We sell booster pumps and feed hoses for home swimming pools, and our dealers want a cleaner to go with them.
We need a pressure-side pool cleaner: a wheeled head, driven only by the booster pump's water, that roams the floor and collects dirt in its own bag.

1. Volume is 30,000 a year, at a factory cost of about €45 complete.
2. It takes our feed hose, 15.9 mm bore and 21 mm outside, pushed on at least 12.7 mm and held by the hose's own nut. Pressure at the head is 2 bar; a relief valve limits it to 2.2 bar.
3. At 2 bar it should draw 45 to 75 L/min, our pump's good range.
4. It travels at 0.2 to 0.3 m/s, unattended, up to 6 hours a day. The owner can trim its path.
5. It picks up leaves, twigs and gravel up to 6 mm thick and 35 mm across, and keeps them when the pump stops. It also stirs up dirt in corners that the head can't reach.
6. Under water it stands on all its wheels, and rights itself if tipped.
7. In use it is no taller than 750 mm, to stay covered in the shallow end.
8. It packs, with everything supplied, into a carton 500 x 270 x 360 mm inside, and weighs at most 4 kg dry.
9. The owner removes, empties and refits the bag without tools, with no more than 30 N on any catch.
10. Any one wheel survives a 100 N knock. People will also lift the cleaner out by its bag.
11. It lives in chlorinated water and strong sun.
12. Pieces that wear on the pool floor can be changed with a screwdriver at most.
13. The maker is an injection moulder with a small sewing room. Core pins can't be longer than 12 times their diameter, and the sewing machines pierce at most 1.5 mm of plastic.

# The design

**What the pump and the pool set**

1. Water at 2 bar leaves a jet at √(2 × 200,000 / 1000) = 20 m/s. That one supply must turn the wheels, lift dirt, push the head and work the corners. The load cases are 2.2 bar in the passages, 100 N on one wheel, and, hanging from the bag, 40 N (the 4 kg dry limit) plus the water and dirt that come up with it.

**Lifting dirt past the jets**

2. Dirt rises through a vertical tube, 63 mm in bore at the top, on the head's centre line. Two jets low in the tube fire upward and drag pool water in through a bell mouth. They enter from opposite sides and leave 39.6 mm between their tips. One central jet is simpler, but its 8 mm head would leave only about 29 mm on each side, too little for 35 mm pieces.

3. The belly clears the floor by 16 mm on the centre line and about 8 mm beside the wheels, so 6 mm gravel passes underneath on new tyres. Worn 2.8 mm, to their groove, they leave about 5 mm beside the wheels: the groove must move outward.

4. A rubber valve with six narrow flaps closes the tube when the flow stops. The jets raise only about 840 Pa by estimate, so the flaps must be soft. Three acetal posts, snapped through the tube wall, pin the valve's skirt.

**From a fast rotor to slow wheels**

5. A nozzle with a 2.7 mm throat drives a 90 mm rotor, estimated at 280 rpm when flooded. A 10-tooth pinion on each end of its shaft meshes inside a 96-tooth ring in a front wheel. That gives 280 / 9.6 = 29 rpm, and on 160 mm wheels 0.24 m/s.

6. External gears with the same teeth would need 66.25 mm between centres instead of 53.75. The rotor's drum would then move 12.5 mm aft and run about 9 mm into the vacuum tube. The internal ring avoids this.

7. The shaft is 6 mm stainless 316. The gears, rotor and wheels are acetal, which runs in water without grease.

8. The cost aim decides the axles. Turned stainless stubs with mounting flanges would need several operations on 120,000 pieces a year. One acetal moulding serves all four corners, each under a stamped stainless plate and two screws. Rear wheels share the front wheels' shape, without teeth.

**Keeping the wheels on the floor**

9. A sealed float of about 355 cm³ sits high and aft to right the head. Twelve holes in each wheel's web and six in the deck release other trapped air.

10. The float also lifts the tail. A stainless bar, 25.4 x 56 mm and 227 g, lies under the deck's rear rim. Its 199 g under water puts 199 × 247 / 212 = 232 g on the rear axle. The estimated rear load is 110 g, so without the bar the rear wheels would leave the floor.

**One hose, five jets**

11. The feed hose goes on a barb 17.0 mm across at the top of a mast, with 17 mm of engagement. The mast is 154.5 mm long. A single 11.3 mm bore would be 13.7 diameters, beyond the core-pin limit, so it is cored from both ends, 14.7 mm below and 11.3 mm above.

12. The mast plugs into a socket with an O-ring. Pressure pushes it up with 0.22 MPa × 353 mm² = 78 N, which an M4 bolt through two lugs holds.

13. From the socket, water runs aft to a thrust jet and forward to a cross that feeds the turbine and both suction jets. The thrust jet pivots on a clamped ball and aims 20 degrees each way, so the owner can trim the path.

14. A side branch feeds a whipping tail hose with a jet at its tip, for corners. A screw across the branch throttles it. Six loose rings and a foam scrubber take the wear.

**A bag that comes off by hand**

15. The bag is polyester mesh. A rigid canister of the same 400 mm height can't stand in a carton 360 mm high, and the head leaves at most 64 mm beside it. It would have to lie on top, past the mast and float; mesh folds into the gaps.

16. Its collar presses down and turns 20 degrees, so that two hooks pass under the side posts and over a 0.5 mm detent. The valve's lip is bent 0.8 mm, and so seals and acts as the spring. The sewn flange is 0.9 to 1.2 mm thick, within the needle limit.

17. A U-shaped clip closes the bag's top over low catches. A strap ties the bag to the feed hose and keeps it upright. At the front end of the mouth each hem carries a webbing loop to lift by; the two stand side by side, so that one hand takes both.

**How the pieces are made**

- Frame, covers, mast, socket, cross, suction jets, caps and float: moulded ASA, for sunlight. Walls are mostly 2 to 3 mm, with draft. The frame and both covers part at axle height.
- Wheels, axles, rotor, pinions, posts, thrust jet and tail jet: moulded acetal. Slides form the wheels' tyre seats.
- Collar, catch strips, closure and hose clip: moulded polypropylene, which flexes and can be sewn where it is thin.
- Tyres and valve: moulded EPDM. Rings and sleeves: moulded TPU.
- Shaft and ballast: sawn from inch-size bar; the shaft is then ground and milled.
- Spacers and scrubber: cut from tube.
- Bag: cut, pleated and sewn.

**Bought in**

Eight 6901 wheel bearings, two 626 shaft bearings, O-rings, hoses, ratchet clamps, screws and pins.

**Assembly**

1. Pin the shaft; add rotor, spacers, bearings and pinions. Lay it in the frame and screw on the turbine cover.
2. Screw down the axles under their plates.
3. Cement in the cross, socket and suction jets; clamp the hoses.
4. Fit the thrust jet, its O-ring and plate.
5. Screw on the top cover, then the bottom cover with the ballast in its cradle.
6. Plug in and bolt the mast. Push in the valve and snap in the posts.
7. Mount the wheels, the welded float and the tail.
8. Press and twist on the finished bag.

**Against the brief**

1. Cost: not costed; it must be priced against €45 before release. Shared axles, moulded gears and sawn bar serve it.
2. Feed hose: met, 17 mm engaged for the 12.7 asked. Holding 2.2 bar is to be tested.
3. Flow: missed. The throats total about 43 mm², or 52 L/min before losses; I estimate 40 after them. Neither speed nor suction is shown to suffice at that flow, and the pump's range isn't reached. The throats of the suction jets and of the turbine's nozzle must be widened until the total passes 43 × 45 / 40 = 48 mm² with the tail jet shut; how far past has to be worked out with the losses, which also take pressure from the turbine.
4. Speed: 0.24 m/s estimated, to be worked out again with the losses and tested, as is the 6-hour duty. Path trim: the jet aims 20 degrees each way; its effect on the path is to be tested.
5. Debris: the fixed passages clear it, but the belly only on new tyres, until their wear groove is moved. The flaps should open to about 45 mm with a half-full bag; to be tested, with corner cleaning and how the valve, its slits 0.8 mm wide, keeps dirt in at a stop. Suction is low, so a full bag will cost pick-up: the tube's flow must be worked out against sinking gravel.
6. Stance: about 395 g on the front axle and 110 g on the rear, estimated. Thrust and drag shift these loads; by how much must be worked out. Stance and righting are to be tested.
7. Height: met, 720 mm of 750 to the top of the lifting loops.
8. Carton: the head is 436 x 235 x 308 mm and fits; packing the bag and tail with it is to be tried. Mass: about 3.5 kg estimated, to be weighed.
9. Emptying: no tools. The closure should release at about 22 N an end; to be tested. The 20-degree lock is short, and relies on its detent, whose force is to be tested too, like the hose clip's, against 30 N.
10. Knock: axle stress is estimated at 19 MPa for 100 N square to the axle, but about 50 MPa for 100 N sideways at the tread, against about 65 MPa yield for acetal. Neither counts the notch at the bearing's shoulder, drawn without a radius; it needs one, and the stress there a sum. Both this and lifting by the bag are to be tested. The head weighs 3.5 × 9.81 = 34 N, so a lift by one end of the closure, which lets go at about 22 N, can open it and drop the head. A webbing loop on each hem, reaching 720 − 662 = 58 mm above the closure, takes the lift instead: the head then hangs from sewn cloth and the collar's two hooks, even if the closure opens. Hands can still grab the closure; how to prevent that is open.
11. Chlorine and sun: to be tested, acetal in chlorine especially. UV-stabilised grades of acetal and polypropylene must still be specified.
12. Wear pieces: wheels come off with one screw and the tyres stretch off; the rings slide off the tail once its tip and the sleeves are pulled off. To be tried by hand.
13. Maker's limits: core pins met, the longest at about 8 diameters. Sewing met: the hose clip's tab is 1.4 mm thick, since 2 mm would be 0.5 mm too much for the needles. The other seams pass through at most 1.2 mm of plastic.

**Too little water**

The model that follows still has the narrow suction jets and nozzle. They hold up its release, because the pump would run below its good range.

design.py (build123d, millimetres) builds the pieces and their assembly, and ends with product, the parts list, where each made piece names the folder of its shop programs. Its other words: bodies: what moves as one, the first standing still; joins: how the copies of a body hold; joints: a tree, each at 0 in the pose drawn; after: joints that move first; holds_by: the pair that keeps a setting, or hand, or load; stops: copies that meet at the end of a range; couples: gears, screws, belts and cables; rolls: how it runs on the floor; order: each copy with the way it comes from, and how far; show: about six seconds of the product at work; comes_out: pulls right out; along: threaded on before the wire is fixed; bends: pressed aside as the other moves; yearly: how many are made in a year; spec: the ratings, loads, sizes and flows of such a product; turn: leaves its place by turning. Part 1 of 2:

FILE: design.py
"""Pressure-side pool cleaner: the head with its bag, float and sweep hose. The nose points to -y and the axles lie along x.
The feed hose, with its nuts, swivels, back-up valve, screen and relief valve, is an assembly of its own."""
import functools
import math

from build123d import *


WALL, DRAFT, BORE_DRAFT = 2.5, 1, 0.55
X, Y, Z = Vector(1, 0, 0), Vector(0, 1, 0), Vector(0, 0, 1)
SIDES = (1, -1)

# Wheels
AXLE_Z, AXLE_Y, WHEEL_X = 80, 106, 87.5  # the seam and the frame's deck lie at axle height
RIM_R, RECESS_R, HUB_LENGTH, WEB_Z = 73.5, 61.4, 21, 9
SPIGOT_R, SPIGOT_TOP, CAP_FOOT = 13, 26, WEB_Z + WALL + 0.7  # the hub cap is pressed into the hub, and its skirt stands over the web
VENT_D, VENT_R, VENTS = 10, 53.5, 12  # holes in the web that flood and drain the wheel
WHEEL_BEARING, SHAFT_BEARING = (12, 24, 6), (6, 19, 6)  # 6901 and 626
STUB_END, AXLE_CORE, WASHER_T, TANG_T, PLATE_T = HUB_LENGTH + 0.3, 30, 3.9, 3.8, 1.52
TANG_START, TANG_W, TANG_H, HEEL_T, HEEL_H = 43, 22, 14, 3.8, 10
AXLE_SCREW_X, AXLE_SCREW_PITCH, PLATE_SIZE, PLATE_R = 60.5, 15.5, (28, 16), 3
PILOT, CLEAR, BOSS, TAP_D, THREAD_D, THREAD_DEPTH = 3.4, 4.5, 9, 5, 6, 15  # for 4.2 tapping screws and M6

# Drive: at 2 bar the nozzle holds the flooded rotor at about 280 rpm, and the wheels at 29
MODULE, PINION_TEETH, RING_TEETH, SHIFT, BACKLASH = 1.25, 10, 96, 0.4, 0.3
SHAFT_Y = -AXLE_Y + MODULE * (RING_TEETH - PINION_TEETH) / 2
SHAFT_D, SHAFT_END, FLAT_X, FLAT_Z, PIN_X, PIN_D = 6, 95.5, 88.5, 2.2, 12.5, 2.5
PIN_HOLE, NOTCH_X, NOTCH_W, NOTCH_DEPTH = PIN_D - 0.02, 93, 1.6, 0.4
BEARING_X, ROTOR_R, ROTOR_HUB, BLADES, NOZZLE_D = 68, 45, 15, 12, 3
SPACER_D, SPACER_WALL, SPACER_LENGTH = 10, 1.9, BEARING_X - ROTOR_HUB - 0.5

# Frame and water passages
FRAME_X, FRAME_Y, DECK_T, DECK_RIM = 77, 142, 3, 16
DECK = [(FRAME_X, -FRAME_Y), (FRAME_X, -33), (44, -33), (44, 88), (FRAME_X, 88), (FRAME_X, FRAME_Y)]
DECK_VENTS = [(s * x, y) for s in SIDES for x, y in ((34, -85), (30, -18), (58, 130))]  # they let out the air under the deck
BALLAST_D, BALLAST_LENGTH = 25.4, 56  # it keeps the tail down against the float
BALLAST_Y, BALLAST_Z = FRAME_Y - WALL / 2, AXLE_Z - DECK_RIM - 0.2 - BALLAST_D / 2  # shut in under the rim of the deck
TUBE_Y, TUBE_TOP, TUBE_FOOT, TUBE_D, POST_Z, POST_D = 37, 224, 28, 68, 214.5, 6
POST_WAYS = (X, -X, -Y)
NOZZLE_Y, CROSS_Z, JET_Z, HOSE_X, BARB, SHORT_BARB, HOSE_BEND = SHAFT_Y - ROTOR_R + 7, 140, 45, 36.5, 14, 11, 25
MAST_Y, MAST_D, MAST_FOOT, MAST_TOP, MAST_SEAL_Z, RISER_TOP = 102, 21, CROSS_Z + 13.5, 308, CROSS_Z + 19.5, CROSS_Z - 13
BOLT_Y, BOLT_Z, LUG_T = 80, 200, 4
SWEEP_Z, SWEEP_Y = 201, 129
THROTTLE_Y, THROTTLE_X, THROTTLE_GAP, THROTTLE_PILOT, THROTTLE_DEPTH, THROAT_X, THROAT_D = 119, -14, 4, 5.2, 17.5, -0.9, 4.2  # the sweep screw crosses the throat
FLOAT_Z, FLOAT_Y, FLOAT_HALF, FLOAT_R = 249, 133, 58, 36
SOCKET_ANGLE, SOCKET_BARB, CROSS_BARB = -40, 17, 12
BALL_Y, BALL_R, PAD_Y, THRUST_SCREW_X, THRUST_PLATE_T = 166, 7.5, 167.5, 14.5, 3.5
VENTURI_HOSE, SUPPLY_HOSE, SWEEP_HOSE = (8, 12), (12, 16), (10, 15)  # bore, outside

# Covers: the roof as (y, z) on the centre line and at the side; between them the body flares by WAIST
ROOF = [((-166, 80), (-181, 80)), ((-163, 101), (-176, 107)), ((-152, 127), (-160, 138)), ((-129, 148), (-135, 157)),
        ((-98, 160), (-105, 165)), ((-63, 163), (-70, 165)), ((-15, 162), (-13, 161)), ((37, 171), (37, 169)),
        ((85, 180), (87, 180)), ((114, 175), (116, 175)), ((143, 152), (147, 152)), ((163, 118), (171, 118)), ((171, 80), (181, 80))]
WAIST = [(0, 0), (22, 0.1), (44, 0.4), (66, 0.85), (88, 1)]
BELLY, SIDE_X, ARCH_X, SHOULDER_R = (64, 72), 82, 86, 8
PANEL_RISE, BEAD_RISE, BEAD_W, NOSE_PANEL_Z, CREASE_Y = 1, 1.7, 2.5, 92, -132
PANEL_EDGE = [(46, CREASE_Y), (55, -100), (64, -55), (67, 0), (67, 70), (62, 120), (44, 146), (0, 153)]
HUMP = [(25, 150, 110, 58), (TUBE_Y, 200, 53.5, 39.5)]  # y, z, half length, half width
HAUNCH = [(35, 150, 97, 73), (52, 192, 44, 33)]  # the blend at the hump's sides
CREST = [(-90, 198), (-18, 198), (45, 196), (79, 188), (114, 178), (160, 155)]
GRILLE, GRILLE_Z = (80, 29), 111.5
TOWERS = [(s * 36, y, top) for s in SIDES for y, top in ((-128, 133), (128, 148))]
WELLS = [(s * 26, e * 110) for s in SIDES for e in SIDES]
TURBINE_SCREWS = [(s * 54, SHAFT_Y + e * 15) for s in SIDES for e in SIDES] + [(0, SHAFT_Y - ROTOR_R - 12)]
AXLE_SCREWS = [(s * (AXLE_SCREW_X + k * AXLE_SCREW_PITCH / 2), e * AXLE_Y) for s in SIDES for e in SIDES for k in SIDES]

# Sweep hose: the middle and the heading of each wear ring, and of the tip
RINGS = [((124, 195, 141), (0.75, -0.3, -0.55)), ((174, 176, 72), (0.4, -0.4, -0.8)), ((198, 99, 21), (0.15, -1, -0.12)),
         ((204, -9, 17.5), (0.03, -1, 0)), ((293, -120, 17.5), (1, -0.15, 0)), ((354, -75, 17.5), (0.45, 1, 0))]
TIP, RING_W, RING_PLAY, RING_LENGTH = ((378, -3, 24.5), (-0.03, 1, 0)), 10, 0.3, 50  # the length is over both sleeves
SCRUBBER_D, SCRUBBER_BORE, SCRUBBER_LENGTH, COLLAR_LENGTH = 48, 19, 66, 50

# Bag, about the vacuum tube's axis
BAG_TURN = 7  # the pouch stands so far round on its collar, beside the feed hose
LOCK_TURN, DETENT = 20, 0.5  # the collar is pressed down by the height of its detent, and then turned
VALVE_T, VALVE_SQUEEZE = 4.4, 0.8  # the collar bends the valve's lip down so far
FLAPS, SLIT_SIZE = 6, (28, 0.8)  # narrow flaps of 60 Shore A, which the venturi's low head opens wide
CLOTH, TAPE, WEBBING, NECK_R, BAG_FOOT, BAG_TOP, BAG_FRONT, BAG_REAR = 0.4, 1, 2, 35.7, 244, 650, -26, 111
FOLD, MOUTH = CLOTH + 0.1, CLOTH + 0.15  # half widths over a flat pleat and inside the shut mouth: the four layers lie on each other
BAG_SIDE = [(37.5, 347), (27, 402), (14.5, 468), (7, 548), (2.4, 602), (MOUTH, 630)]
PLEATS = [(-1, 42, [(338, 38, 2), (410, 6, 17), (520, -15, 7), (602, -42, FOLD), (670, -42, FOLD)]),  # way, y of its mouth; z, y of its crease, half width
          (1, 120, [(342, 68, 1.6), (410, 80, 17), (520, 70, 7), (602, 43, FOLD), (670, 43, FOLD)])]
CUFF_H, HEM_SIZE, STRAP_SIZE = 22, (BAG_REAR - BAG_FRONT, 20), (51, 10)
HEM_X, BAG_MIDDLE, STRAP_Y, STRAP_Z, STRAP_RISE = MOUTH + CLOTH, (BAG_FRONT + BAG_REAR) / 2, 122, 647, 10
CLOSURE_LENGTH, CLOSURE_FOOT, CLOSURE_BOW, THUMB_X = 112, -6.5, 12, 42
CATCH_T, CATCH_RISE, CATCH_Z, CATCHES = 1.2, 0.8, 645, [s * THUMB_X + k * 5 for s in SIDES for k in SIDES]
STRIP_X, PINCH, TETHER_SIZE = HEM_X + WEBBING, 0.3, (70, 8)  # the legs of the closure are drawn PINCH into the strips that they squeeze
LOOP_SIZE, LOOP_W, LOOP_SEAM = (70, 26), 10, 18  # the lifting loops are sewn where the closure leaves the hems free


def slope(angle):
    return math.tan(math.radians(angle))


def at(origin, way=Z, x_dir=None):
    """The place whose z points along way."""
    return Plane(origin, x_dir=x_dir, z_dir=way).location


def turned(outline, place=Location()):
    """An (r, z) outline revolved about z."""
    with BuildPart() as part:
        with BuildSketch(Plane.XZ):
            Polygon(*outline, align=None)
        revolve(axis=Axis.Z)
    return place * part.part


def peg(d, length, origin, way=Z, draft=0):
    """A round boss or hole, d across at its origin, that narrows along way by its draft."""
    return turned([(0, 0), (d / 2, 0), (d / 2 - length * slope(draft), length), (0, length)], at(origin, way))


def pilot(mouth, way, depth=14.5):
    """The cored hole for a tapping screw."""
    return peg(PILOT, depth, mouth, way, BORE_DRAFT)


def drilled(d, depth, mouth, way):
    """A blind hole that ends in the drill's point."""
    return turned([(0, 0), (d / 2, 0), (d / 2, depth), (0, depth + d / 2 * slope(31))], at(mouth, way))


def m6_hole(mouth, way, depth, tapped):
    """A cored pilot hole, and what drill and tap make of it."""
    cut = [drilled(TAP_D, THREAD_DEPTH + 2, mouth, way), peg(THREAD_D, THREAD_DEPTH, mouth, way)]
    return [peg(TAP_D - 0.1, depth, mouth, way, BORE_DRAFT), *(cut if tapped else [])]


def barb(bore, z, length=BARB):
    """The outline of a barb for hose of that bore, from its shoulder at z."""
    r = bore / 2
    return [(r + 0.15, z), (r + 0.15, z + 0.6 * length), (r + 0.6, z + 0.6 * length + 0.5), (r - 0.4, z + length)]


def blend(a, b, share):
    return a + (b - a) * share


def tube_r(z):
    return TUBE_D / 2 + (TUBE_TOP - z) * slope(BORE_DRAFT)


# ---------------------------------------------------------------- covers

def body_section(x, share, inset, side):
    """The side view of the top (side 1) or bottom (-1) cover at x."""
    points = [blend(Vector(x, *a), Vector(x, *b), share) for a, b in ROOF]
    nose, tail = points[0] + Y * inset, points[-1] - Y * inset
    if side > 0:
        ways, steps = [Z + Y * 0.02, -Z + Y * 0.02], [0]
        for (a, _), (b, _) in zip(ROOF, ROOF[1:]):
            steps.append(steps[-1] + math.dist(a, b))
        skin = Edge.make_spline(points, ways, parameters=steps, scale=False)
        inner = [p + skin.tangent_at(p).cross(X) * inset for p in points[1:-1]]
        edges = [Edge.make_spline([nose, *inner, tail], ways, parameters=steps, scale=False)]
    else:
        z = AXLE_Z - blend(*BELLY, share) + inset
        front, rear = Vector(x, -AXLE_Y, z), Vector(x, AXLE_Y, z)
        bows = [Edge.make_bezier(a, Vector(x, end.Y, z), b, weights=[1, 0.7, 1]) for a, end, b in ((nose, nose, front), (rear, tail, tail))]
        edges = [bows[0], Edge.make_line(front, rear), bows[1]]
    return Wire([*edges, Edge.make_line(tail, nose)])


@functools.cache
def skin(inset, side=1):
    """The waisted body of one cover at full width, inset from its outside."""
    stations = sorted({(s * x, share) for x, share in WAIST for s in SIDES})
    return Solid.make_loft([body_section(x, share, inset, side) for x, share in stations])


def between_sides(x, lean, side):
    """The room between two side walls that lean in from the seam."""
    top, z = x - 150 * slope(lean), AXLE_Z + side * 150
    with BuildPart() as part:
        with BuildSketch(Plane.XZ):
            Polygon((-x, AXLE_Z), (x, AXLE_Z), (top, z), (-top, z), align=None)
        extrude(amount=250, both=True)
    return part.part


def arch(inset, side, s, e):
    """The flare from the side wall out to one wheel."""
    k = 0.8 * inset
    rows = [(74, AXLE_Y - 12, 84, 84 if side > 0 else 68), (ARCH_X + 1, AXLE_Y, 76, 76 if side > 0 else 73)]
    flare = Solid.make_loft([Wire.make_ellipse(a - k, b - k - 0.1, Plane((s * (x - k), e * y, AXLE_Z), x_dir=Y, z_dir=X), start_angle=0, end_angle=360) for x, y, a, b in rows], ruled=True)
    return flare & between_sides(ARCH_X - inset, DRAFT, side)


def hump(inset):
    """The cone round the vacuum tube, cut off along its crest."""
    with BuildPart() as part:
        for rows, across in ((HUMP, 1.05), (HAUNCH, 1.35)):
            for y, z, length, width in rows:
                with BuildSketch(Plane((0, y, z), x_dir=Y, z_dir=Z)):
                    Ellipse(length - 1.7 * inset, width - across * inset)
            loft()
        with BuildSketch(Plane.YZ):
            with BuildLine():
                crest = Spline([(y, z - inset) for y, z in CREST])
                Polyline(crest @ 1, (CREST[-1][0], 220), (CREST[0][0], 220), crest @ 0)
            make_face()
        extrude(amount=70, both=True, mode=Mode.SUBTRACT)
    return part.part


@functools.cache
def body(inset, side):
    """One cover as a solid: its outside, or with inset the room in it."""
    with BuildPart() as part:
        add(skin(inset, side))
        add(between_sides(SIDE_X - inset, 2.5 if side > 0 else DRAFT, side), mode=Mode.INTERSECT)
        fillet([e for e in part.edges() if abs(e.center().X) > 70 and abs(e.center().Z - AXLE_Z) > 5], SHOULDER_R - inset)
        add([arch(inset, side, s, e) for s in SIDES for e in SIDES])
        if side > 0:
            add(hump(inset))
    return part.part


def panel_zone(inset):
    """The middle of the roof, seen from above."""
    with BuildPart() as part:
        with BuildSketch(Plane.XY.offset(120)):
            with BuildLine():
                edge = Spline([(x - inset * (x > 0), y - inset * (y > 130)) for x, y in PANEL_EDGE], tangents=[(0.2, 1), (-1, 0)])
                TangentArc((0, CREASE_Y + 6), edge @ 0, tangent=(1, 0))
                mirror(about=Plane.YZ)
            make_face()
        extrude(amount=80)
    return part.part


def panel():
    """The raised middle of the roof, and the bead that runs round it and down round the grille."""
    with BuildPart() as bead:
        add(panel_zone(0))
        with BuildSketch(Plane.XZ.offset(-CREASE_Y - 1)):
            with Locations((0, NOSE_PANEL_Z + 50)):
                RectangleRounded(2 * PANEL_EDGE[0][0] - 0.4, 100, 19)
                RectangleRounded(2 * (PANEL_EDGE[0][0] - BEAD_W) - 0.4, 100 - 2 * BEAD_W, 19 - BEAD_W, mode=Mode.SUBTRACT)
        extrude(amount=60)
        add(panel_zone(BEAD_W).moved(Pos(0, -0.3)), mode=Mode.SUBTRACT)
        add(skin(-BEAD_RISE), mode=Mode.INTERSECT)
    return [bead.part, panel_zone(BEAD_W / 2) & skin(-PANEL_RISE)]


def grille_window(grow=0):
    """The grille's outline, drawn through the nose."""
    with BuildPart() as part:
        with BuildSketch(Plane.XZ.offset(140)):
            with Locations((0, GRILLE_Z)):
                SlotOverall(GRILLE[0] - 5 + 2 * grow, GRILLE[1] - 5 + 2 * grow)
        extrude(amount=40, taper=-DRAFT)
    return part.part


def hump_opening():
    """The opening for the vacuum tube and the mast."""
    with BuildPart() as part:
        for z, k in ((166, 0.8), (204, -0.2)):
            with BuildSketch(Plane((0, TUBE_Y, z))):
                with BuildLine():
                    Spline((0, -52 - k), (24 + k, -39.5), (37.3 + k, 0), (28 + k, 30), (14 + k, 64), (0, 78 + k), tangents=[(1, 0), (-1, 0)])
                    mirror(about=Plane.YZ)
                make_face()
        loft()
    return part.part


def seam_notches():
    """Openings in the seam for the axles, the pinions and the thrust jet."""
    holes = [peg(d, 16, (s * 78, y, AXLE_Z), X * s, -3) for s in SIDES for y, d in ((-AXLE_Y, 17), (AXLE_Y, 17), (SHAFT_Y, 12.5))]
    with BuildPart() as part:
        with BuildSketch(Plane((0, 160, AXLE_Z), x_dir=X, z_dir=Y)):
            SlotOverall(46, 25)
        extrude(amount=20)
    return [*holes, part.part]


@functools.cache
def make_top_cover():
    with BuildPart() as part:
        add([body(0, 1), *panel()])
        add(body(WALL, 1), mode=Mode.SUBTRACT)
        for x, y, z in TOWERS:  # screw bosses
            add(peg(BOSS - 0.5, 25, (x, y, z), Z, -DRAFT) & skin(WALL / 2))
            add(pilot((x, y, z), Z), mode=Mode.SUBTRACT)
        add([hump_opening(), grille_window(), *seam_notches()], mode=Mode.SUBTRACT)
    return part.part


def grille_slots():
    with BuildPart() as part:
        with BuildSketch(Plane.XZ.offset(175)):
            for row, length in enumerate((58, 68, 71, 71, 68, 58)):
                with Locations((0, GRILLE_Z + 3.7 * (row - 2.5))):
                    SlotOverall(length, 2.3)
        extrude(amount=-28, taper=DRAFT)
    return part.part


def make_grille():
    with BuildPart() as part:
        add(grille_window(2.2) & skin(-1.6))
        add(skin(0) - grille_window(-0.1), mode=Mode.SUBTRACT)
        add([skin(2), grille_slots()], mode=Mode.SUBTRACT)
    return part.part


def floor_openings():
    """The bell mouth under the vacuum tube, and slots for the turbine's spent water."""
    r, top = tube_r(TUBE_FOOT) - WALL, TUBE_FOOT - 0.5
    mouth = turned([(0, 0), (r + 18, 0), (r + 0.1, top - 2), (r, top), (0, top)], Pos(0, TUBE_Y))
    with BuildPart() as part:
        with BuildSketch(Plane((0, SHAFT_Y, 8))):
            with GridLocations(11, 1, 5, 1):
                SlotOverall(50, 6, rotation=90)
        extrude(amount=13, taper=3)
    return [mouth, *part.solids()]


def ballast_cradle():
    """A cup round each end of the ballast, tied to a screw well and to the tail, and a rib under it."""
    length, width, t = BALLAST_LENGTH + 1.2, BALLAST_D + 0.6, 1.4
    with BuildPart() as part:
        with BuildSketch(Plane((0, BALLAST_Y, BALLAST_Z + 7))):
            Rectangle(length + 2 * t, width + 2 * t)
            with GridLocations(length - 10, 1, 2, 1):
                Rectangle(t, width + 30)
            Rectangle(length, width, mode=Mode.SUBTRACT)
            Rectangle(length - 24, 2 * width, mode=Mode.SUBTRACT)
        extrude(amount=-45, taper=-BORE_DRAFT)
        with BuildSketch(Plane((0, BALLAST_Y, BALLAST_Z - BALLAST_D / 2))), GridLocations(length - 10, 1, 2, 1):
            Rectangle(11, t)
        extrude(amount=-20, taper=-BORE_DRAFT)
    return part.solids()


@functools.cache
def make_bottom_cover():
    r, top, under = tube_r(TUBE_FOOT), TUBE_FOOT - 0.5, AXLE_Z - DECK_T
    with BuildPart() as part:
        add(body(0, -1))
        add(body(WALL, -1), mode=Mode.SUBTRACT)
        inside = [turned([(0, 0), (r + 19.5, 0), (r, top), (0, top)], Pos(0, TUBE_Y)), *(peg(14, under, (x, y, under), -Z, -DRAFT) for x, y in WELLS), *ballast_cradle()]
        add([solid & skin(WALL / 2, -1) for solid in inside])
        add([*floor_openings(), *seam_notches()], mode=Mode.SUBTRACT)
        for x, y in WELLS:
            add([peg(9.5, under, (x, y, under - WALL), -Z, -DRAFT), peg(CLEAR, WALL, (x, y, under), -Z)], mode=Mode.SUBTRACT)
    return part.part


def make_ballast():
    with BuildPart() as part:
        Cylinder(BALLAST_D / 2, BALLAST_LENGTH)
    return part.part


# ---------------------------------------------------------------- frame and drive

def turbine_housing(room):
    """Drum, shaft shields and bearing seats about the shaft: their outside, or the room in them."""
    r, a, b = SHAFT_BEARING[1] / 2, BEARING_X, BEARING_X + SHAFT_BEARING[2]
    half = ([(ROTOR_R + 3, 12.5), (6.8, 16), (6.8, a - 0.35), (r, a - 0.1), (r, b + 0.1), (6.8, b + 0.35), (6.8, FRAME_X + 1), (0, FRAME_X + 2)] if room else
            [(ROTOR_R + 5.5, 14.8), (9.3, 18.3), (9.3, a - 4.5), (r + WALL, a - 2.5), (r + WALL, FRAME_X - 1), (0, FRAME_X - 0.3)])
    return turned(half[::-1] + [(r, -x) for r, x in half], at((0, SHAFT_Y, AXLE_Z), X))


def exhaust():
    """The turbine's outlet."""
    with BuildPart() as part:
        with BuildSketch(Plane((0, SHAFT_Y, 60))):
            RectangleRounded(22, 54, 4)
        extrude(amount=-35, taper=3)
    return part.part


def frame_side_holes():
    """The frame's holes across the pull, by the way they open."""
    holes = {way: [peg(POST_D, 9, Vector(0, TUBE_Y, POST_Z) + way * 29, way)] for way in POST_WAYS}
    for way in (X, -X):
        holes[way].append(peg(10, 9, Vector(0, TUBE_Y, JET_Z) + way * 30, way))
    holes[X].append(peg(CLEAR, 8, (-6, BOLT_Y, BOLT_Z), X))
    seat = BALL_Y - 5.8
    holes[Y] = [turned([(0, MAST_Y + 4), (4.6, MAST_Y + 4), (5.2, seat), (BALL_R + 0.15, seat), (BALL_R + 0.25, PAD_Y), (0, PAD_Y)], at((0, 0, AXLE_Z), Y)),
                *(pilot((s * THRUST_SCREW_X, PAD_Y, AXLE_Z), -Y) for s in SIDES)]
    return holes


def tube_bore():
    return peg(TUBE_D - 2 * WALL, TUBE_TOP - TUBE_FOOT, (0, TUBE_Y, TUBE_TOP), -Z, -BORE_DRAFT)

@functools.cache
def make_frame():
    under, riser, rib_top = AXLE_Z - DECK_T, RISER_TOP - AXLE_Z, 204
    with BuildPart() as part:
        with BuildSketch(Plane.XY.offset(AXLE_Z)) as deck:  # deck and rim
            Polygon(*DECK, *[(-x, y) for x, y in DECK[::-1]], align=None)
            fillet(deck.vertices(), 5)
        extrude(amount=-DECK_RIM, taper=DRAFT)
        with BuildSketch(Plane.XY.offset(under)):
            offset(deck.sketch_local, -WALL)
        extrude(amount=-DECK_RIM, taper=-DRAFT, mode=Mode.SUBTRACT)
        add(split(turbine_housing(False), Plane.XY.offset(AXLE_Z), Keep.BOTTOM, mode=Mode.PRIVATE))
        add(peg(TUBE_D, TUBE_TOP - AXLE_Z, (0, TUBE_Y, TUBE_TOP), -Z, -BORE_DRAFT))  # vacuum tube
        add(peg(2 * tube_r(TUBE_FOOT) + 1, under - TUBE_FOOT, (0, TUBE_Y, under), -Z, BORE_DRAFT))
        with BuildSketch(Plane((0, TUBE_Y, rib_top))):  # ribs that stiffen the tube
            with PolarLocations(34.6, 7, 135, 315):
                Rectangle(3, 1.6)
        extrude(amount=AXLE_Z - rib_top, taper=-BORE_DRAFT)
        with BuildSketch(Plane((-1.6, BOLT_Y - 2, BOLT_Z + 9))):  # lug for the mast
            Rectangle(3, 16)
        extrude(amount=AXLE_Z - BOLT_Z - 9, taper=-BORE_DRAFT)
        add(turned([(0, -8), (10.5, -8), (10.9, 0), (10.45, riser), (0, riser)], Pos(0, MAST_Y, AXLE_Z)))  # riser
        add(turned([(0, MAST_Y), (7.6, MAST_Y), (7.6, 155), (10.3, 159), (10.3, PAD_Y), (0, PAD_Y)], at((0, 0, AXLE_Z), Y)))  # thrust pipe
        for s in SIDES:
            add(turned([(0, 150), (BOSS / 2, 152.5), (BOSS / 2, PAD_Y), (0, PAD_Y)], at((s * THRUST_SCREW_X, 0, AXLE_Z), Y)))
        with BuildSketch(Plane((0, 152, AXLE_Z))):
            Rectangle(2 * THRUST_SCREW_X, 2 * (PAD_Y - 152))
        extrude(amount=-WALL)
        with BuildSketch(Plane.XY.offset(AXLE_Z)):  # ribs that locate the axles
            with GridLocations(2 * AXLE_SCREW_X, 2 * AXLE_Y, 2, 2), GridLocations(1, TANG_W + 2.2, 1, 2):
                Rectangle(26, 2)
        extrude(amount=2.5)
        add([peg(15.8, top - AXLE_Z, (x, y, AXLE_Z), Z, DRAFT) for x, y, top in TOWERS])
        add([peg(BOSS, 14, (x, y, AXLE_Z), Z, DRAFT) for x, y in WELLS])
        add([peg(BOSS, 14, (x, y, under), -Z, DRAFT) for x, y in AXLE_SCREWS + TURBINE_SCREWS])
        holes = [turbine_housing(True), exhaust(), tube_bore(), peg(16.5, riser + 5.5, (0, MAST_Y, RISER_TOP), -Z, BORE_DRAFT)]
        holes += [peg(8, DECK_T, (x, y, under), Z, DRAFT) for x, y in DECK_VENTS]
        holes += [pilot((x, y, AXLE_Z), -Z) for x, y in AXLE_SCREWS + TURBINE_SCREWS] + [pilot((x, y, under), Z) for x, y in WELLS]
        for x, y, top in TOWERS:
            holes += [peg(11.4, top - WALL - under, (x, y, under), Z, DRAFT), peg(CLEAR, WALL, (x, y, top), -Z)]
        add(holes + sum(frame_side_holes().values(), []), mode=Mode.SUBTRACT)
    return part.part


def nozzle_seat():
    return peg(10.1, 32, (0, NOZZLE_Y, CROSS_Z - 7.5), -Z, BORE_DRAFT)


def make_turbine_cover():
    with BuildPart() as part:
        with BuildSketch(Plane((0, SHAFT_Y, AXLE_Z))) as flange:
            Rectangle(2 * FRAME_X - 2, 41)
            with Locations((0, -6)):
                Rectangle(40, 2 * ROTOR_R + 24)
            fillet(flange.vertices(), 4)
        extrude(amount=WALL)
        add(split(turbine_housing(False), Plane.XY.offset(AXLE_Z), mode=Mode.PRIVATE))
        add(peg(14.5, 35, (0, NOZZLE_Y, CROSS_Z - 7.5), -Z, -DRAFT))
        add([turbine_housing(True), nozzle_seat(), *(peg(CLEAR, WALL, (x, y, AXLE_Z)) for x, y in TURBINE_SCREWS)], mode=Mode.SUBTRACT)
    return part.part


def gear(teeth, inner, outer, thicker):
    """An involute gear's face; inner and outer are in modules from the shifted pitch circle."""
    pitch, pressure = MODULE * teeth / 2, math.radians(20)
    base, r0, r1 = pitch * math.cos(pressure), pitch + MODULE * (SHIFT - inner), pitch + MODULE * (SHIFT + outer)
    half = (MODULE * (math.pi / 2 + 2 * SHIFT * math.tan(pressure)) + thicker) / (2 * pitch) + math.tan(pressure) - pressure

    def flank(r, tooth, s):
        a = math.acos(min(base / r, 1))
        return Vector(r, 0).rotate(Axis.Z, 360 * tooth / teeth + s * math.degrees(half - math.tan(a) + a))

    edges, start = [], max(r0, base)
    for k in range(teeth):
        up, down = ([flank(r, k, s) for r in (start, (start + r1) / 2, r1)] for s in (-1, 1))
        gap = [down[0], flank(r0, k, 1), flank(r0, k + 1, -1), flank(start, k + 1, -1)] if r0 < base else [down[0], flank(r0, k + 1, -1)]
        edges += [Edge.make_three_point_arc(*up), Edge.make_line(up[2], down[2]), Edge.make_three_point_arc(*down[::-1]), *map(Edge.make_line, gap, gap[1:])]
    return Face(Wire(edges))


def make_shaft():
    with BuildPart() as part:
        add(peg(SHAFT_D, 2 * SHAFT_END, (-SHAFT_END, 0, 0), X))
        with Locations(*[(s * (FLAT_X + 10), 0, FLAT_Z + 2) for s in SIDES]):
            Box(20, 10, 4, mode=Mode.SUBTRACT)
        with Locations(*[(s * NOTCH_X, 0, FLAT_Z) for s in SIDES]):
            Box(NOTCH_W, 10, 2 * NOTCH_DEPTH, mode=Mode.SUBTRACT)
        with Locations((PIN_X, 0)):
            Cylinder(PIN_HOLE / 2, 10, mode=Mode.SUBTRACT)
    return part.part


def make_pinion():  # z = 0 at the wheel's inner face
    start, bore, notch = BEARING_X + SHAFT_BEARING[2] + 0.3 - WHEEL_X, SHAFT_D - 0.08, NOTCH_X - WHEEL_X
    with BuildPart() as part:
        extrude(Pos(0, 0, 1) * gear(PINION_TEETH, 1.25, 0.9, -BACKLASH / 2), SHAFT_END - FLAT_X, Z)
        add(peg(10, 1 - start, (0, 0, 1), -Z, BORE_DRAFT))
        with BuildSketch(Plane.XY.offset(FLAT_X - WHEEL_X)):
            Circle(bore / 2)
            split(bisect_by=Plane.XZ.offset(-FLAT_Z))
        extrude(amount=15, mode=Mode.SUBTRACT)
        add(peg(SHAFT_D + 0.1, FLAT_X - WHEEL_X - start, (0, 0, FLAT_X - WHEEL_X), -Z, -BORE_DRAFT), mode=Mode.SUBTRACT)
        with BuildSketch(Plane.YZ):  # barb that snaps into the shaft's notch
            Polygon((FLAT_Z + 0.1, notch - 0.95), (FLAT_Z - 0.3, notch), (FLAT_Z - 0.3, notch + 0.6), (FLAT_Z + 0.1, notch + 0.6), align=None)
        extrude(amount=2.6, both=True)
    return part.part


def make_rotor():
    r = SHAFT_D / 2 + 0.1
    with BuildPart() as part:
        add(turned([(r, -4), (r + 0.11, -ROTOR_HUB), (5.8, -ROTOR_HUB), (6, -11), (ROTOR_R, -11), (ROTOR_R, -8.5), (6.2, -8.5), (5.9, ROTOR_HUB), (r + 0.11, ROTOR_HUB), (r, 4)]))
        with BuildSketch(Plane.XY.offset(-8.5)):
            with PolarLocations(0, BLADES):
                SlotArc(Edge.make_three_point_arc((18, 0), (31, 3.5), (ROTOR_R - 1.5, 0)), 2.2)
        extrude(amount=19.5, taper=DRAFT)
        with Locations((0, 0, PIN_X + 1)):
            Box(PIN_D + 0.2, 20, PIN_D + 2, mode=Mode.SUBTRACT)  # takes the cross pin
    return part.part


def sleeve(d, bore, length):
    with BuildPart() as part:
        with BuildSketch():
            Circle(d / 2)
            Circle(bore / 2, mode=Mode.SUBTRACT)
        extrude(amount=length)
    return part.part


def make_spacer():
    return sleeve(SPACER_D, SPACER_D - 2 * SPACER_WALL, SPACER_LENGTH)


# ---------------------------------------------------------------- wheels: z points outward from the inner face

def make_axle(tapped=True):  # along x, from the wheel's inner face
    r, start, heel = WHEEL_BEARING[0] / 2 - 0.01, TANG_START - WHEEL_X, FRAME_X + 0.3 - WHEEL_X
    face, pocket = heel + HEEL_T, AXLE_SCREW_X - WHEEL_X - PLATE_SIZE[0] / 2 - 0.3
    with BuildPart() as part:
        with BuildSketch(Plane(((start + face) / 2, 0, 0))):  # tang: a deep channel round the plate
            RectangleRounded(face - start, TANG_W, 1.5)
        extrude(amount=TANG_H, taper=DRAFT)
        with BuildSketch(Plane(((heel + face) / 2, 0, 0))):  # heel: it hangs over the frame's edge and backs the lower half of the stub
            RectangleRounded(HEEL_T, TANG_W, 1.5)
        extrude(amount=-HEEL_H, taper=DRAFT)
        add(turned([(0, face - 1), (r + 1.5, face - 1), (r + 1.5, face), (r + 0.4, face + 0.8), (r, face + 2), (r, -3), (7.6, -2), (7.6, -0.1), (r, 0),
                    (r, STUB_END - 0.5), (r - 0.5, STUB_END), (0, STUB_END)], at((0, 0, 0), X)))
        with BuildSketch(Plane.YZ.offset(face - 1)):  # ribs from the heel to the collar
            Rectangle(3, 15)
            Rectangle(15, 3)
        extrude(amount=-face)
        with BuildSketch(Plane(((pocket + heel) / 2, 0, TANG_T))):
            RectangleRounded(heel - pocket, PLATE_SIZE[1] + 0.6, PLATE_R)
        extrude(amount=TANG_H, taper=-DRAFT, mode=Mode.SUBTRACT)
        add([peg(CLEAR, TANG_T, (AXLE_SCREW_X + k * AXLE_SCREW_PITCH / 2 - WHEEL_X, 0, 0)) for k in SIDES], mode=Mode.SUBTRACT)
        add(m6_hole((STUB_END, 0, 0), -X, AXLE_CORE, tapped), mode=Mode.SUBTRACT)
    return part.part


def make_axle_plate():
    with BuildPart() as part:
        with BuildSketch():
            RectangleRounded(*PLATE_SIZE, PLATE_R)
            with GridLocations(AXLE_SCREW_PITCH, 1, 2, 1):
                Circle(CLEAR / 2, mode=Mode.SUBTRACT)
        extrude(amount=PLATE_T)
    return part.part


def wheel_vents():
    return [place * peg(VENT_D, WALL, (0, 0, WEB_Z), Z, DRAFT) for place in PolarLocations(VENT_R, VENTS).local_locations]


def make_rear_wheel():
    seat, w, r, mouth, web = WHEEL_BEARING[1] / 2 + 0.05, WHEEL_BEARING[2], RECESS_R, SPIGOT_R - 0.02, WEB_Z + WALL
    hub = [(15.1, WEB_Z), (14.9, 0), (seat + 0.4, 0), (seat, 0.4), (seat, w), (11, w), (10.9, web), (11, HUB_LENGTH - w), (seat, HUB_LENGTH - w), (seat, HUB_LENGTH - 0.4), (seat + 0.4, HUB_LENGTH),
           (mouth, HUB_LENGTH), (mouth, SPIGOT_TOP - 0.5), (mouth + 0.5, SPIGOT_TOP), (14.9, SPIGOT_TOP), (15.1, web)]
    recess = [(r - 0.15, web), (r + 0.1, 27.8), (r + 0.8, 28.5)]
    rim = [(71.5, 28.5), (72.3, 29.5), (74.5, 29.5), (75, 29), (75, 27.6), (RIM_R, 27), (RIM_R, 2.5), (76, 1.8), (76, 0), (70.9, 0), (70.5, 25), (69.5, 26), (66, 26), (65, 25), (64.6, 1), (62.3, 1), (62.2, WEB_Z)]
    with BuildPart() as part:
        add(turned(hub + recess + rim))
        add(wheel_vents(), mode=Mode.SUBTRACT)
        for bore, floor, depth, way in ((seat, w, w, -Z), (seat, HUB_LENGTH - w, w, Z), (mouth, HUB_LENGTH, SPIGOT_TOP - HUB_LENGTH, Z)):  # crush ribs that grip the bearings and the cap
            with PolarLocations(bore + 0.5, 8):
                add(turned([(0, 0), (0.7, 0), (0.7, depth - 1.5), (0.4, depth - 0.5), (0, depth - 0.5)], at((0, 0, floor), way)))
    return part.part


def make_front_wheel():
    with BuildPart() as part:
        add(make_rear_wheel())
        with BuildSketch(Plane.XY.offset(1)):  # ring gear
            Circle(63)
            add(gear(RING_TEETH, 0.9, 1.25, BACKLASH / 2), mode=Mode.SUBTRACT)
        extrude(amount=8)
    return part.part


def make_tyre():
    r, half = RIM_R - 1.2, 12.25  # stretched on: its bore as moulded, its tread as fitted
    side = [(r, half), (75.2, half + 0.5), (75.8, half - 0.3), (76.6, half - 0.3), (77.2, half + 0.5), (AXLE_Z, half + 0.5)]  # with its wear groove
    with BuildPart() as part:
        with BuildSketch(Plane.XZ) as section:
            Polygon(*[(x, -z) for x, z in side], *side[::-1], align=None)
            fillet(section.vertices().group_by(Axis.X)[-1], 2.2)
        revolve(axis=Axis.Z)
    return part.part


def make_hub_cap():  # captive under the wheel washer
    r = RECESS_R - 0.4
    with BuildPart() as part:
        with BuildSketch(Plane.XZ):
            with BuildLine():
                Polyline((12, 30), (11.3, 29.3), (11.1, 23), (8.6, 23), (8.6, HUB_LENGTH), (SPIGOT_R - 0.4, HUB_LENGTH), (SPIGOT_R, HUB_LENGTH + 0.4), (SPIGOT_R + 0.05, SPIGOT_TOP), (13.3, 28))
                RadiusArc((13.3, 28), (r - 1.9, 26.8), 1300)
                Polyline((r - 1.9, 26.8), (r - 1.7, CAP_FOOT), (r, CAP_FOOT), (r - 0.2, 27.8), (r - 1.2, 28.8))
                RadiusArc((r - 1.2, 28.8), (12, 30), -1300)
            make_face()
        revolve(axis=Axis.Z)
    return part.part


def make_wheel_washer():
    with BuildPart() as part:
        add(turned([(3.2, 0), (7.5, 0), (7.6, 2.5), (10.3, 2.5), (10.3, 5), (9.6, 5.7), (8.8, 5.7), (8.3, WASHER_T), (3.3, WASHER_T)]))
    return part.part


# ---------------------------------------------------------------- water passages

def mast_bores():
    """The mast's passages, by the way they open; its axis is z."""
    step, end = THROTTLE_Y + 5 - MAST_Y, SWEEP_Y + BARB - MAST_Y
    branch = peg(7, end - step + 0.5, (0, end, SWEEP_Z), -Y, BORE_DRAFT) + peg(THROAT_D, step - 5, (THROAT_X, step, SWEEP_Z), -Y, BORE_DRAFT)
    return {-Z: [peg(14.7, 268 - MAST_FOOT, (0, 0, MAST_FOOT), Z, BORE_DRAFT)], Z: [peg(11.3, MAST_TOP - 268, (0, 0, MAST_TOP), -Z, BORE_DRAFT)],
            Y: [branch, *m6_hole((0, FLOAT_Y - MAST_Y, FLOAT_Z), -Y, 22, False)]}


def make_mast(tapped=True):
    r, seal, sweep, stem = MAST_D / 2, MAST_SEAL_Z, SWEEP_Y - MAST_Y, FLOAT_Y - MAST_Y
    foot = [(0, MAST_FOOT), (r - 0.8, MAST_FOOT), (r, MAST_FOOT + 1.5), (r, seal - 1.45), (9, seal - 1.25), (9, seal + 1.25), (r, seal + 1.45)]
    # For 5/8 in bore hose. Its mender nut waits on the shank, and is screwed back over the hose to squeeze it behind the barb.
    inlet = [(r, 270), (8.5, 272), (8.5, 291), (7.8, 291.5), (7.8, 302.4), (8.5, 302.5), (8.5, 303.5), (7.5, MAST_TOP), (0, MAST_TOP)]
    throttle = Vector(THROTTLE_X, THROTTLE_Y - MAST_Y, SWEEP_Z)
    with BuildPart() as part:
        add(turned(foot + inlet))
        add(turned([(0, 0), (5.8, 0), (5.8, 12.5), (7, 14), (7, sweep - 3), (6.5, sweep - 2.5), (6.5, sweep - 0.2), *barb(SWEEP_HOSE[0], sweep), (0, sweep + BARB)], at((0, 0, SWEEP_Z), Y)))
        add(turned([(0, 0), (7.2, 0), (7.2, 12), (6, 20), (6, stem), (0, stem)], at((0, 0, FLOAT_Z), Y)))
        with BuildSketch(Plane.YZ):  # gussets of the float's stem
            Polygon((9, FLOAT_Z - 13), (20, FLOAT_Z - 5), (20, FLOAT_Z + 5), (9, FLOAT_Z + 13), align=None)
        extrude(amount=1.2, both=True)
        with BuildSketch(Plane.YZ):  # lug
            with Locations((BOLT_Y - MAST_Y + 4, BOLT_Z)):
                RectangleRounded(20, 18, 2)
        extrude(amount=LUG_T, taper=DRAFT)
        add(peg(12, -THROTTLE_X, throttle, X, -DRAFT))
        add([*sum(mast_bores().values(), []), peg(CLEAR, LUG_T, (0, BOLT_Y - MAST_Y, BOLT_Z), X, -DRAFT), *m6_hole(throttle, X, 10, False)], mode=Mode.SUBTRACT)
        if tapped:
            add([*m6_hole((0, stem, FLOAT_Z), -Y, 22, True), drilled(THROTTLE_PILOT, THROTTLE_DEPTH, throttle, X)], mode=Mode.SUBTRACT)
    return part.part


def socket_bores():
    return {Z: [turned([(0, 0), (9.4, 0), (9.55, 13), (10.55, 13.5), (10.7, 27), (11.4, 29), (0, 29)])],
            -Z: [turned([(0, 0), (9.4, 0), (9.55, -13), (10.5, -13), (10.65, -27), (0, -27)])],
            X: [peg(9.2, SOCKET_BARB + BARB - 7, (SOCKET_BARB + BARB, 0, 0), -X, BORE_DRAFT)]}


def make_mast_socket():
    with BuildPart() as part:
        add(peg(26.4, 56, (0, 0, -27)))
        add(turned([(0, 0), (7.5, 0), (7.5, SOCKET_BARB - 0.2), *barb(SUPPLY_HOSE[0], SOCKET_BARB), (0, SOCKET_BARB + BARB)], at((0, 0, 0), X)))
        add(sum(socket_bores().values(), []), mode=Mode.SUBTRACT)
    return part.part


def cross_bores():
    end = HOSE_X + SHORT_BARB
    return {X: [peg(5.6, end - 2, (end, 0, 0), -X, BORE_DRAFT)], -X: [peg(5.6, end - 2, (-end, 0, 0), X, BORE_DRAFT)],
            Y: [peg(9.2, CROSS_BARB + BARB + 3.5, (0, CROSS_BARB + BARB, 0), -Y, BORE_DRAFT)]}


def make_nozzle_cross():
    with BuildPart() as part:
        for s in SIDES:
            add(turned([(0, 0), (5.3, 0), (5.3, HOSE_X - 0.2), *barb(VENTURI_HOSE[0], HOSE_X, SHORT_BARB), (0, HOSE_X + SHORT_BARB)], at((0, 0, 0), X * s)))
        add(turned([(0, -7), (2, -7), (5.5, -6.5), (7.5, -4), (7.5, CROSS_BARB - 0.2), *barb(SUPPLY_HOSE[0], CROSS_BARB), (0, CROSS_BARB + BARB)], at((0, 0, 0), Y)))
        add(turned([(0, 0), (5.07, 0), (4.88, -19), (3.2, -22), (0, -22)]))
        add([*sum(cross_bores().values(), []), peg(NOZZLE_D, 20, (0, 0, -22), Z, BORE_DRAFT)], mode=Mode.SUBTRACT)
    return part.part


def jet_bores():
    return {X: [peg(5.6, HOSE_X + SHORT_BARB - 22.5, (HOSE_X + SHORT_BARB, 0, 0), -X, BORE_DRAFT)], Z: [peg(3.3, 14, (25, 0, 15), -Z, BORE_DRAFT)]}


def make_venturi_jet():  # x runs from the vacuum tube's axis
    with BuildPart() as part:
        add(turned([(0, 19.8), (1.5, 19.8), (3.8, 20.3), (5, 22), (5, 29.8), (6.5, 30.6), (6.5, 32.4), (4.95, 32.6), (4.95, HOSE_X - 0.2), *barb(VENTURI_HOSE[0], HOSE_X, SHORT_BARB), (0, HOSE_X + SHORT_BARB)], at((0, 0, 0), X)))
        add(turned([(0, 0), (4, 0), (4, 9), (2.8, 15), (0, 15)], Pos(25, 0)))
        add(sum(jet_bores().values(), []), mode=Mode.SUBTRACT)
    return part.part


def make_thrust_jet():
    with BuildPart() as part:
        Sphere(BALL_R, rotation=(0, 0, 90))
        add(turned([(0, 0), (4, 0), (4, 7), (3.8, 27.7), (3.6, 28), (0, 28)]))
        add(turned([(0, -8), (3.15, -8), (3.04, 3), (2.46, 7), (2.25, 28), (0, 28)]), mode=Mode.SUBTRACT)
    return part.part


def make_thrust_plate():  # about the ball's centre
    with BuildPart() as part:
        with BuildSketch(Plane.XY.offset(PAD_Y - BALL_Y)):
            SlotOverall(42, 21)
            with GridLocations(2 * THRUST_SCREW_X, 1, 2, 1):
                Circle(CLEAR / 2, mode=Mode.SUBTRACT)
        extrude(amount=THRUST_PLATE_T, taper=DRAFT)
        Sphere(BALL_R, mode=Mode.SUBTRACT)
        add(turned([(0, 4.3), (5.8, 4.3), (6.7, 5.2), (0, 5.2)]), mode=Mode.SUBTRACT)  # countersink, which stops the jet
    return part.part


def float_half(lip):
    """Half of the float from its seam at z = 0, with its side of the stepped weld joint."""
    r, h, t = FLOAT_R, FLOAT_HALF, 2.2
    with BuildPart() as part:
        with BuildSketch(Plane.XZ):
            with BuildLine():
                Polyline((r - t, 2.5), *lip, (r + 0.3, 2), (r - 0.1, 2.5))
                for k in (0, t):
                    ThreePointArc((r - max(k, 0.1), 2.5), (r - 3.1 - k, 27), (24 - 0.8 * k, h - 6 - 0.7 * k))
                    ThreePointArc((24 - 0.8 * k, h - 6 - 0.7 * k), (18.3 - 0.3 * k, h - 2.2 - k), (12, h - k))
                Polyline((12, h), (0, h), (0, h - t), (12, h - t))
            make_face()
        revolve(axis=Axis.Z)
    return part.part


def make_float_front(tapped=True):
    r = FLOAT_R
    with BuildPart() as part:
        add(float_half([(r - 1, 2.2), (r - 0.9, 0), (r + 0.3, 0)]))
        add(turned([(0, FLOAT_HALF - 20.5), (5.8, FLOAT_HALF - 20.5), (6.1, FLOAT_HALF - 1), (9.5, FLOAT_HALF - 1), (9.3, FLOAT_HALF + 1), (0, FLOAT_HALF + 1)]))  # stud boss
        add(m6_hole((0, 0, FLOAT_HALF + 1), -Z, 19, tapped), mode=Mode.SUBTRACT)
    return part.part


def make_float_rear():
    r = FLOAT_R
    return float_half([(r - 2.15, -2), (r - 1.02, -2), (r - 0.93, 0), (r + 0.3, 0)])


def hose(size, path):
    with BuildPart() as part:
        with BuildSketch(Plane(path @ 0, z_dir=path % 0)):
            Circle(size[1] / 2)
            Circle(size[0] / 2, mode=Mode.SUBTRACT)
        sweep(path=path)
    return part.part


def make_venturi_hose():  # x points outward, y from the nozzle cross to the jet
    span, x = math.hypot(TUBE_Y - NOZZLE_Y, CROSS_Z - JET_Z), HOSE_X + SHORT_BARB + HOSE_BEND
    with BuildLine() as path:
        FilletPolyline((HOSE_X, -span / 2), (x, -span / 2), (x, span / 2), (HOSE_X, span / 2), radius=HOSE_BEND)
    return hose(VENTURI_HOSE, path.wire())


SOCKET_WAY = X.rotate(Axis.Z, SOCKET_ANGLE)


def make_supply_hose():
    mast = Vector(0, MAST_Y)
    with BuildLine() as path:
        FilletPolyline((0, NOZZLE_Y + CROSS_BARB), (0, -36), (54, 12), mast + SOCKET_WAY * (54 / SOCKET_WAY.X), mast + SOCKET_WAY * SOCKET_BARB, radius=46)
    return hose(SUPPLY_HOSE, path.wire())

def make_sweep_hose():
    runs = [(Vector(0, SWEEP_Y, SWEEP_Z), Y, 0, 30), *((Vector(p), Vector(way).normalized(), -RING_LENGTH / 2, RING_LENGTH / 2) for p, way in RINGS), (Vector(TIP[0]), Vector(TIP[1]).normalized(), 0, COLLAR_LENGTH)]
    with BuildLine() as path:
        lines = [Line(p + way * a, p + way * b) for p, way, a, b in runs]
        for a, b in zip(lines, lines[1:]):
            reach = (b @ 0 - a @ 1).length * 0.4
            Bezier(a @ 1, a @ 1 + a % 1 * reach, b @ 0 - b % 0 * reach, b @ 0)
    return hose(SWEEP_HOSE, path.wire())


def make_wear_ring():  # it turns on the hose, between two sleeves
    r, half = SWEEP_HOSE[1] / 2 + RING_PLAY, RING_W / 2
    with BuildPart() as part:
        with BuildSketch(Plane.XZ):
            with BuildLine():
                ThreePointArc((13.2, -half), (17, 0), (13.2, half))
                for e in SIDES:
                    Polyline((13.2, e * half), (12.4, e * half), (12.2, e * 1.5), (10.2, e * 1.5), (10, e * half), (r + 0.1, e * half), (r, 0))
            make_face()
        revolve(axis=Axis.Z)
    return part.part


def make_ring_sleeve():  # it grips the hose; z = 0 in the middle of the ring
    r, start, end = SWEEP_HOSE[1] / 2, RING_W / 2 + RING_PLAY, RING_LENGTH / 2
    with BuildPart() as part:
        with BuildSketch(Plane.XZ):
            with BuildLine():
                Polyline((r + 1.5, end), (r - 0.4, end), (r - 0.2, start), (12.8, start), (12.6, 16), (11.6, 16.3))
                RadiusArc((11.6, 16.3), (r + 1.5, end), -14)
            make_face()
        revolve(axis=Axis.Z)
    return part.part


def sweep_jet_bore():
    return turned([(0, -BARB), (3.3, -BARB), (3.1, 4), (1.6, 8), (1.5, 12), (0, 12)])


def make_sweep_jet():  # z = 0 at the hose's end; its head also keeps the scrubber on
    with BuildPart() as part:
        add(turned([(0, 12), (3.5, 12), (4.8, 4), (9, 3), (11.5, 1.2), (11.5, 0.2), *[(r, -z) for r, z in barb(SWEEP_HOSE[0], 0)], (0, -BARB)]))
        add(sweep_jet_bore(), mode=Mode.SUBTRACT)
    return part.part


def make_sweep_collar():  # its flange stands before the scrubber
    r = SWEEP_HOSE[1] / 2
    with BuildPart() as part:
        add(turned([(r + 0.4, -2), (11.3, -2), (12, -1.3), (12, 0), (11, 0), (10.5, COLLAR_LENGTH), (r - 0.2, COLLAR_LENGTH)]))
    return part.part


def make_scrubber():
    return sleeve(SCRUBBER_D, SCRUBBER_BORE, SCRUBBER_LENGTH)


# ---------------------------------------------------------------- bag

def post_core():
    with BuildPart() as part:
        add(peg(3.3, 12.5, (0, 0, -5.5), Z, BORE_DRAFT))
        with BuildSketch(Plane.XY.offset(-5.5)):
            Rectangle(1.5, 12)
        extrude(amount=9, taper=BORE_DRAFT)
    return part.part


def make_post():
    r = POST_D / 2 - 0.05
    with BuildPart() as part:
        add(turned([(0, -5.5), (r - 0.3, -5.5), (r + 0.45, -3.3), (r + 0.45, -2.85), (r, -2.8), (r, 0), (0, 0)]))  # snap barb
        with BuildSketch():  # the barb is oval, and so passes the round hole as the legs close
            Ellipse(r + 0.46, r + 0.01)
        extrude(amount=-6, mode=Mode.INTERSECT)
        add(turned([(0, 0), (5, 0), (5, 6.3), (4.3, 7), (0, 7)]))
        add(post_core(), mode=Mode.SUBTRACT)
    return part.part


def valve_slits():
    with BuildPart() as part:
        with BuildSketch(Plane.XY.offset(5)), PolarLocations(SLIT_SIZE[0] / 2, FLAPS):
            Rectangle(*SLIT_SIZE)
        extrude(amount=24)
    return part.part


def valve_eyes():
    """The holes in the valve's skirt that the posts pass through, by the way they open."""
    return {way: [peg(POST_D + 1, 6, Z * (POST_Z - TUBE_TOP) + way * 27, way)] for way in POST_WAYS}


def make_debris_valve():  # flaps that the flow opens, a lip that springs the bayonet, and a skirt that is tight in the tube and pinned by the posts
    r = TUBE_D / 2 - WALL
    skirt = [(r + 0.4, 0), (r + 0.4, -15), (r - 0.3, -17), (r - 1, -17), (r - 1.8, -14), (r - 2, -1)]
    with BuildPart() as part:
        add(turned([(0, 28), (4.2, 28), (28.8, 3), (33, 3), (36.2, VALVE_T), (36.2, 1.5), (33.2, 0), *skirt, (27.3, 3), (3.7, 26.9), (0, 26.9)]))
        add([valve_slits(), *sum(valve_eyes().values(), [])], mode=Mode.SUBTRACT)
    return part.part


def sector(r0, r1, z0, z1, start, end):
    with BuildPart() as part:
        with BuildSketch(Plane.XY.offset(z1)):
            Circle(r1)
            Circle(r0, mode=Mode.SUBTRACT)
            Polygon((0, 0), *[Vector(2 * r1, 0).rotate(Axis.Z, angle) for angle in (start, end)], align=None, mode=Mode.INTERSECT)
        extrude(amount=z0 - z1, taper=BORE_DRAFT)
    return part.part


def bayonet_slot():
    """The way of one post under the collar's flange: up a ramp, over the detent and into its seat."""
    seat = POST_Z - 5
    with BuildPart() as part:
        with BuildSketch(Plane.YZ.offset(33)):
            Polygon((-12, seat - 1.6), (-4, seat + DETENT), (-2.3, seat + DETENT), (-1.4, seat), (5, seat), (5, 221), (-12, 221), align=None)
        extrude(amount=10)
    return part.part


def make_bag_collar():
    seat = TUBE_TOP + VALVE_T - VALVE_SQUEEZE
    flange = [(NECK_R - 0.2, 264), (NECK_R - 1.1, 264), (NECK_R - 1.25, BAG_FOOT + 3), (33, BAG_FOOT - 3)]  # thin, for the two seams through cuff and mesh
    with BuildPart() as part:
        add(turned([(36.7, 221), (39.5, 221), (39.3, 228.5), (38, 230), (NECK_R + 0.15, 230), *flange, (32.8, seat), (36.5, seat)]))
        with BuildSketch(Plane.XY.offset(230)):
            with PolarLocations(36.1, 9):
                Rectangle(2.8, 3)
        extrude(amount=BAG_FOOT - 230, taper=DRAFT)
        for turn in (0, 180):  # hook, and the tab that stops it when open
            add(sector(36.7, 39.5, POST_Z - 12, 221, turn - LOCK_TURN + 8.3, turn + 25))
            add(sector(36.7, 39.5, POST_Z - 7, 221, turn - LOCK_TURN - 18, turn - LOCK_TURN - 7.9))
            add(Rot(0, 0, turn) * bayonet_slot(), mode=Mode.SUBTRACT)
    return part.part


def bag_form(t, past=0):
    """The inside of the bag, grown by t: a round neck, a flat pouch, and a pleat in front and behind."""
    foot, top, front, rear = BAG_FOOT - past, BAG_TOP + past, BAG_FRONT + CLOTH - t, BAG_REAR - CLOTH + t
    wide, fold = BAG_SIDE[0]
    with BuildPart() as neck:
        add(peg(2 * (NECK_R + t), 200, (0, 0, foot)))
        with BuildSketch(Plane.YZ):
            Polygon((-39 - t, 326), (front + 5, 415), (front + 5, 460), (-50, 460), align=None)
        extrude(amount=50, both=True, mode=Mode.SUBTRACT)
    with BuildPart() as part:
        with BuildSketch(Plane.YZ):
            with BuildLine():
                back = Spline((70 + t, fold - 1 - t / 2), (98 + t, 376), (rear, 425), tangents=[(1.3, 1), (0, 1)])
                bow = Spline((front, 480), (-20 - t, 385), (-8 - t, fold - 1 - t / 2), tangents=[(0, -1), (1, -0.8)])
                Polyline(back @ 1, (rear, top), (front, top), bow @ 0)
                Polyline(bow @ 1, (-8 - t, 290 - t), (-4 + t / 3, 290 - t), back @ 0)
            make_face()
        extrude(amount=50, both=True)
        add(neck.part)
        with BuildSketch(Plane.XZ):
            with BuildLine():
                side = Spline([(x + t, z) for x, z in BAG_SIDE], tangents=[(-0.1, 1), (0, 1)])
                Polyline(side @ 1, (MOUTH + t, top), (0, top))
                Polyline(side @ 0, (wide + t - 0.8, fold - 0.8), (wide + t - 0.8, foot), (0, foot))
                mirror(about=Plane.YZ)
            make_face()
        extrude(amount=150, both=True, mode=Mode.INTERSECT)
        for way, mouth, rows in PLEATS:
            for z, depth, half in rows:
                with BuildSketch(Plane.XY.offset(z + t / 4 * (z < fold))):
                    Polygon((t - FOLD, way * (depth + t)), (FOLD - t, way * (depth + t)), (half - t, way * mouth), (t - half, way * mouth), align=None)
            loft(ruled=True, mode=Mode.SUBTRACT)
    return part.part


@functools.cache
def make_bag_left():
    with BuildPart() as part:
        add(bag_form(CLOTH))
        add(bag_form(0, 5), mode=Mode.SUBTRACT)
        split(bisect_by=Plane.YZ)
    return part.part


def make_bag_right():
    return make_bag_left().mirror(Plane.YZ)


def make_cuff():
    return sleeve(2 * (NECK_R + CLOTH + TAPE), 2 * (NECK_R + CLOTH), CUFF_H)
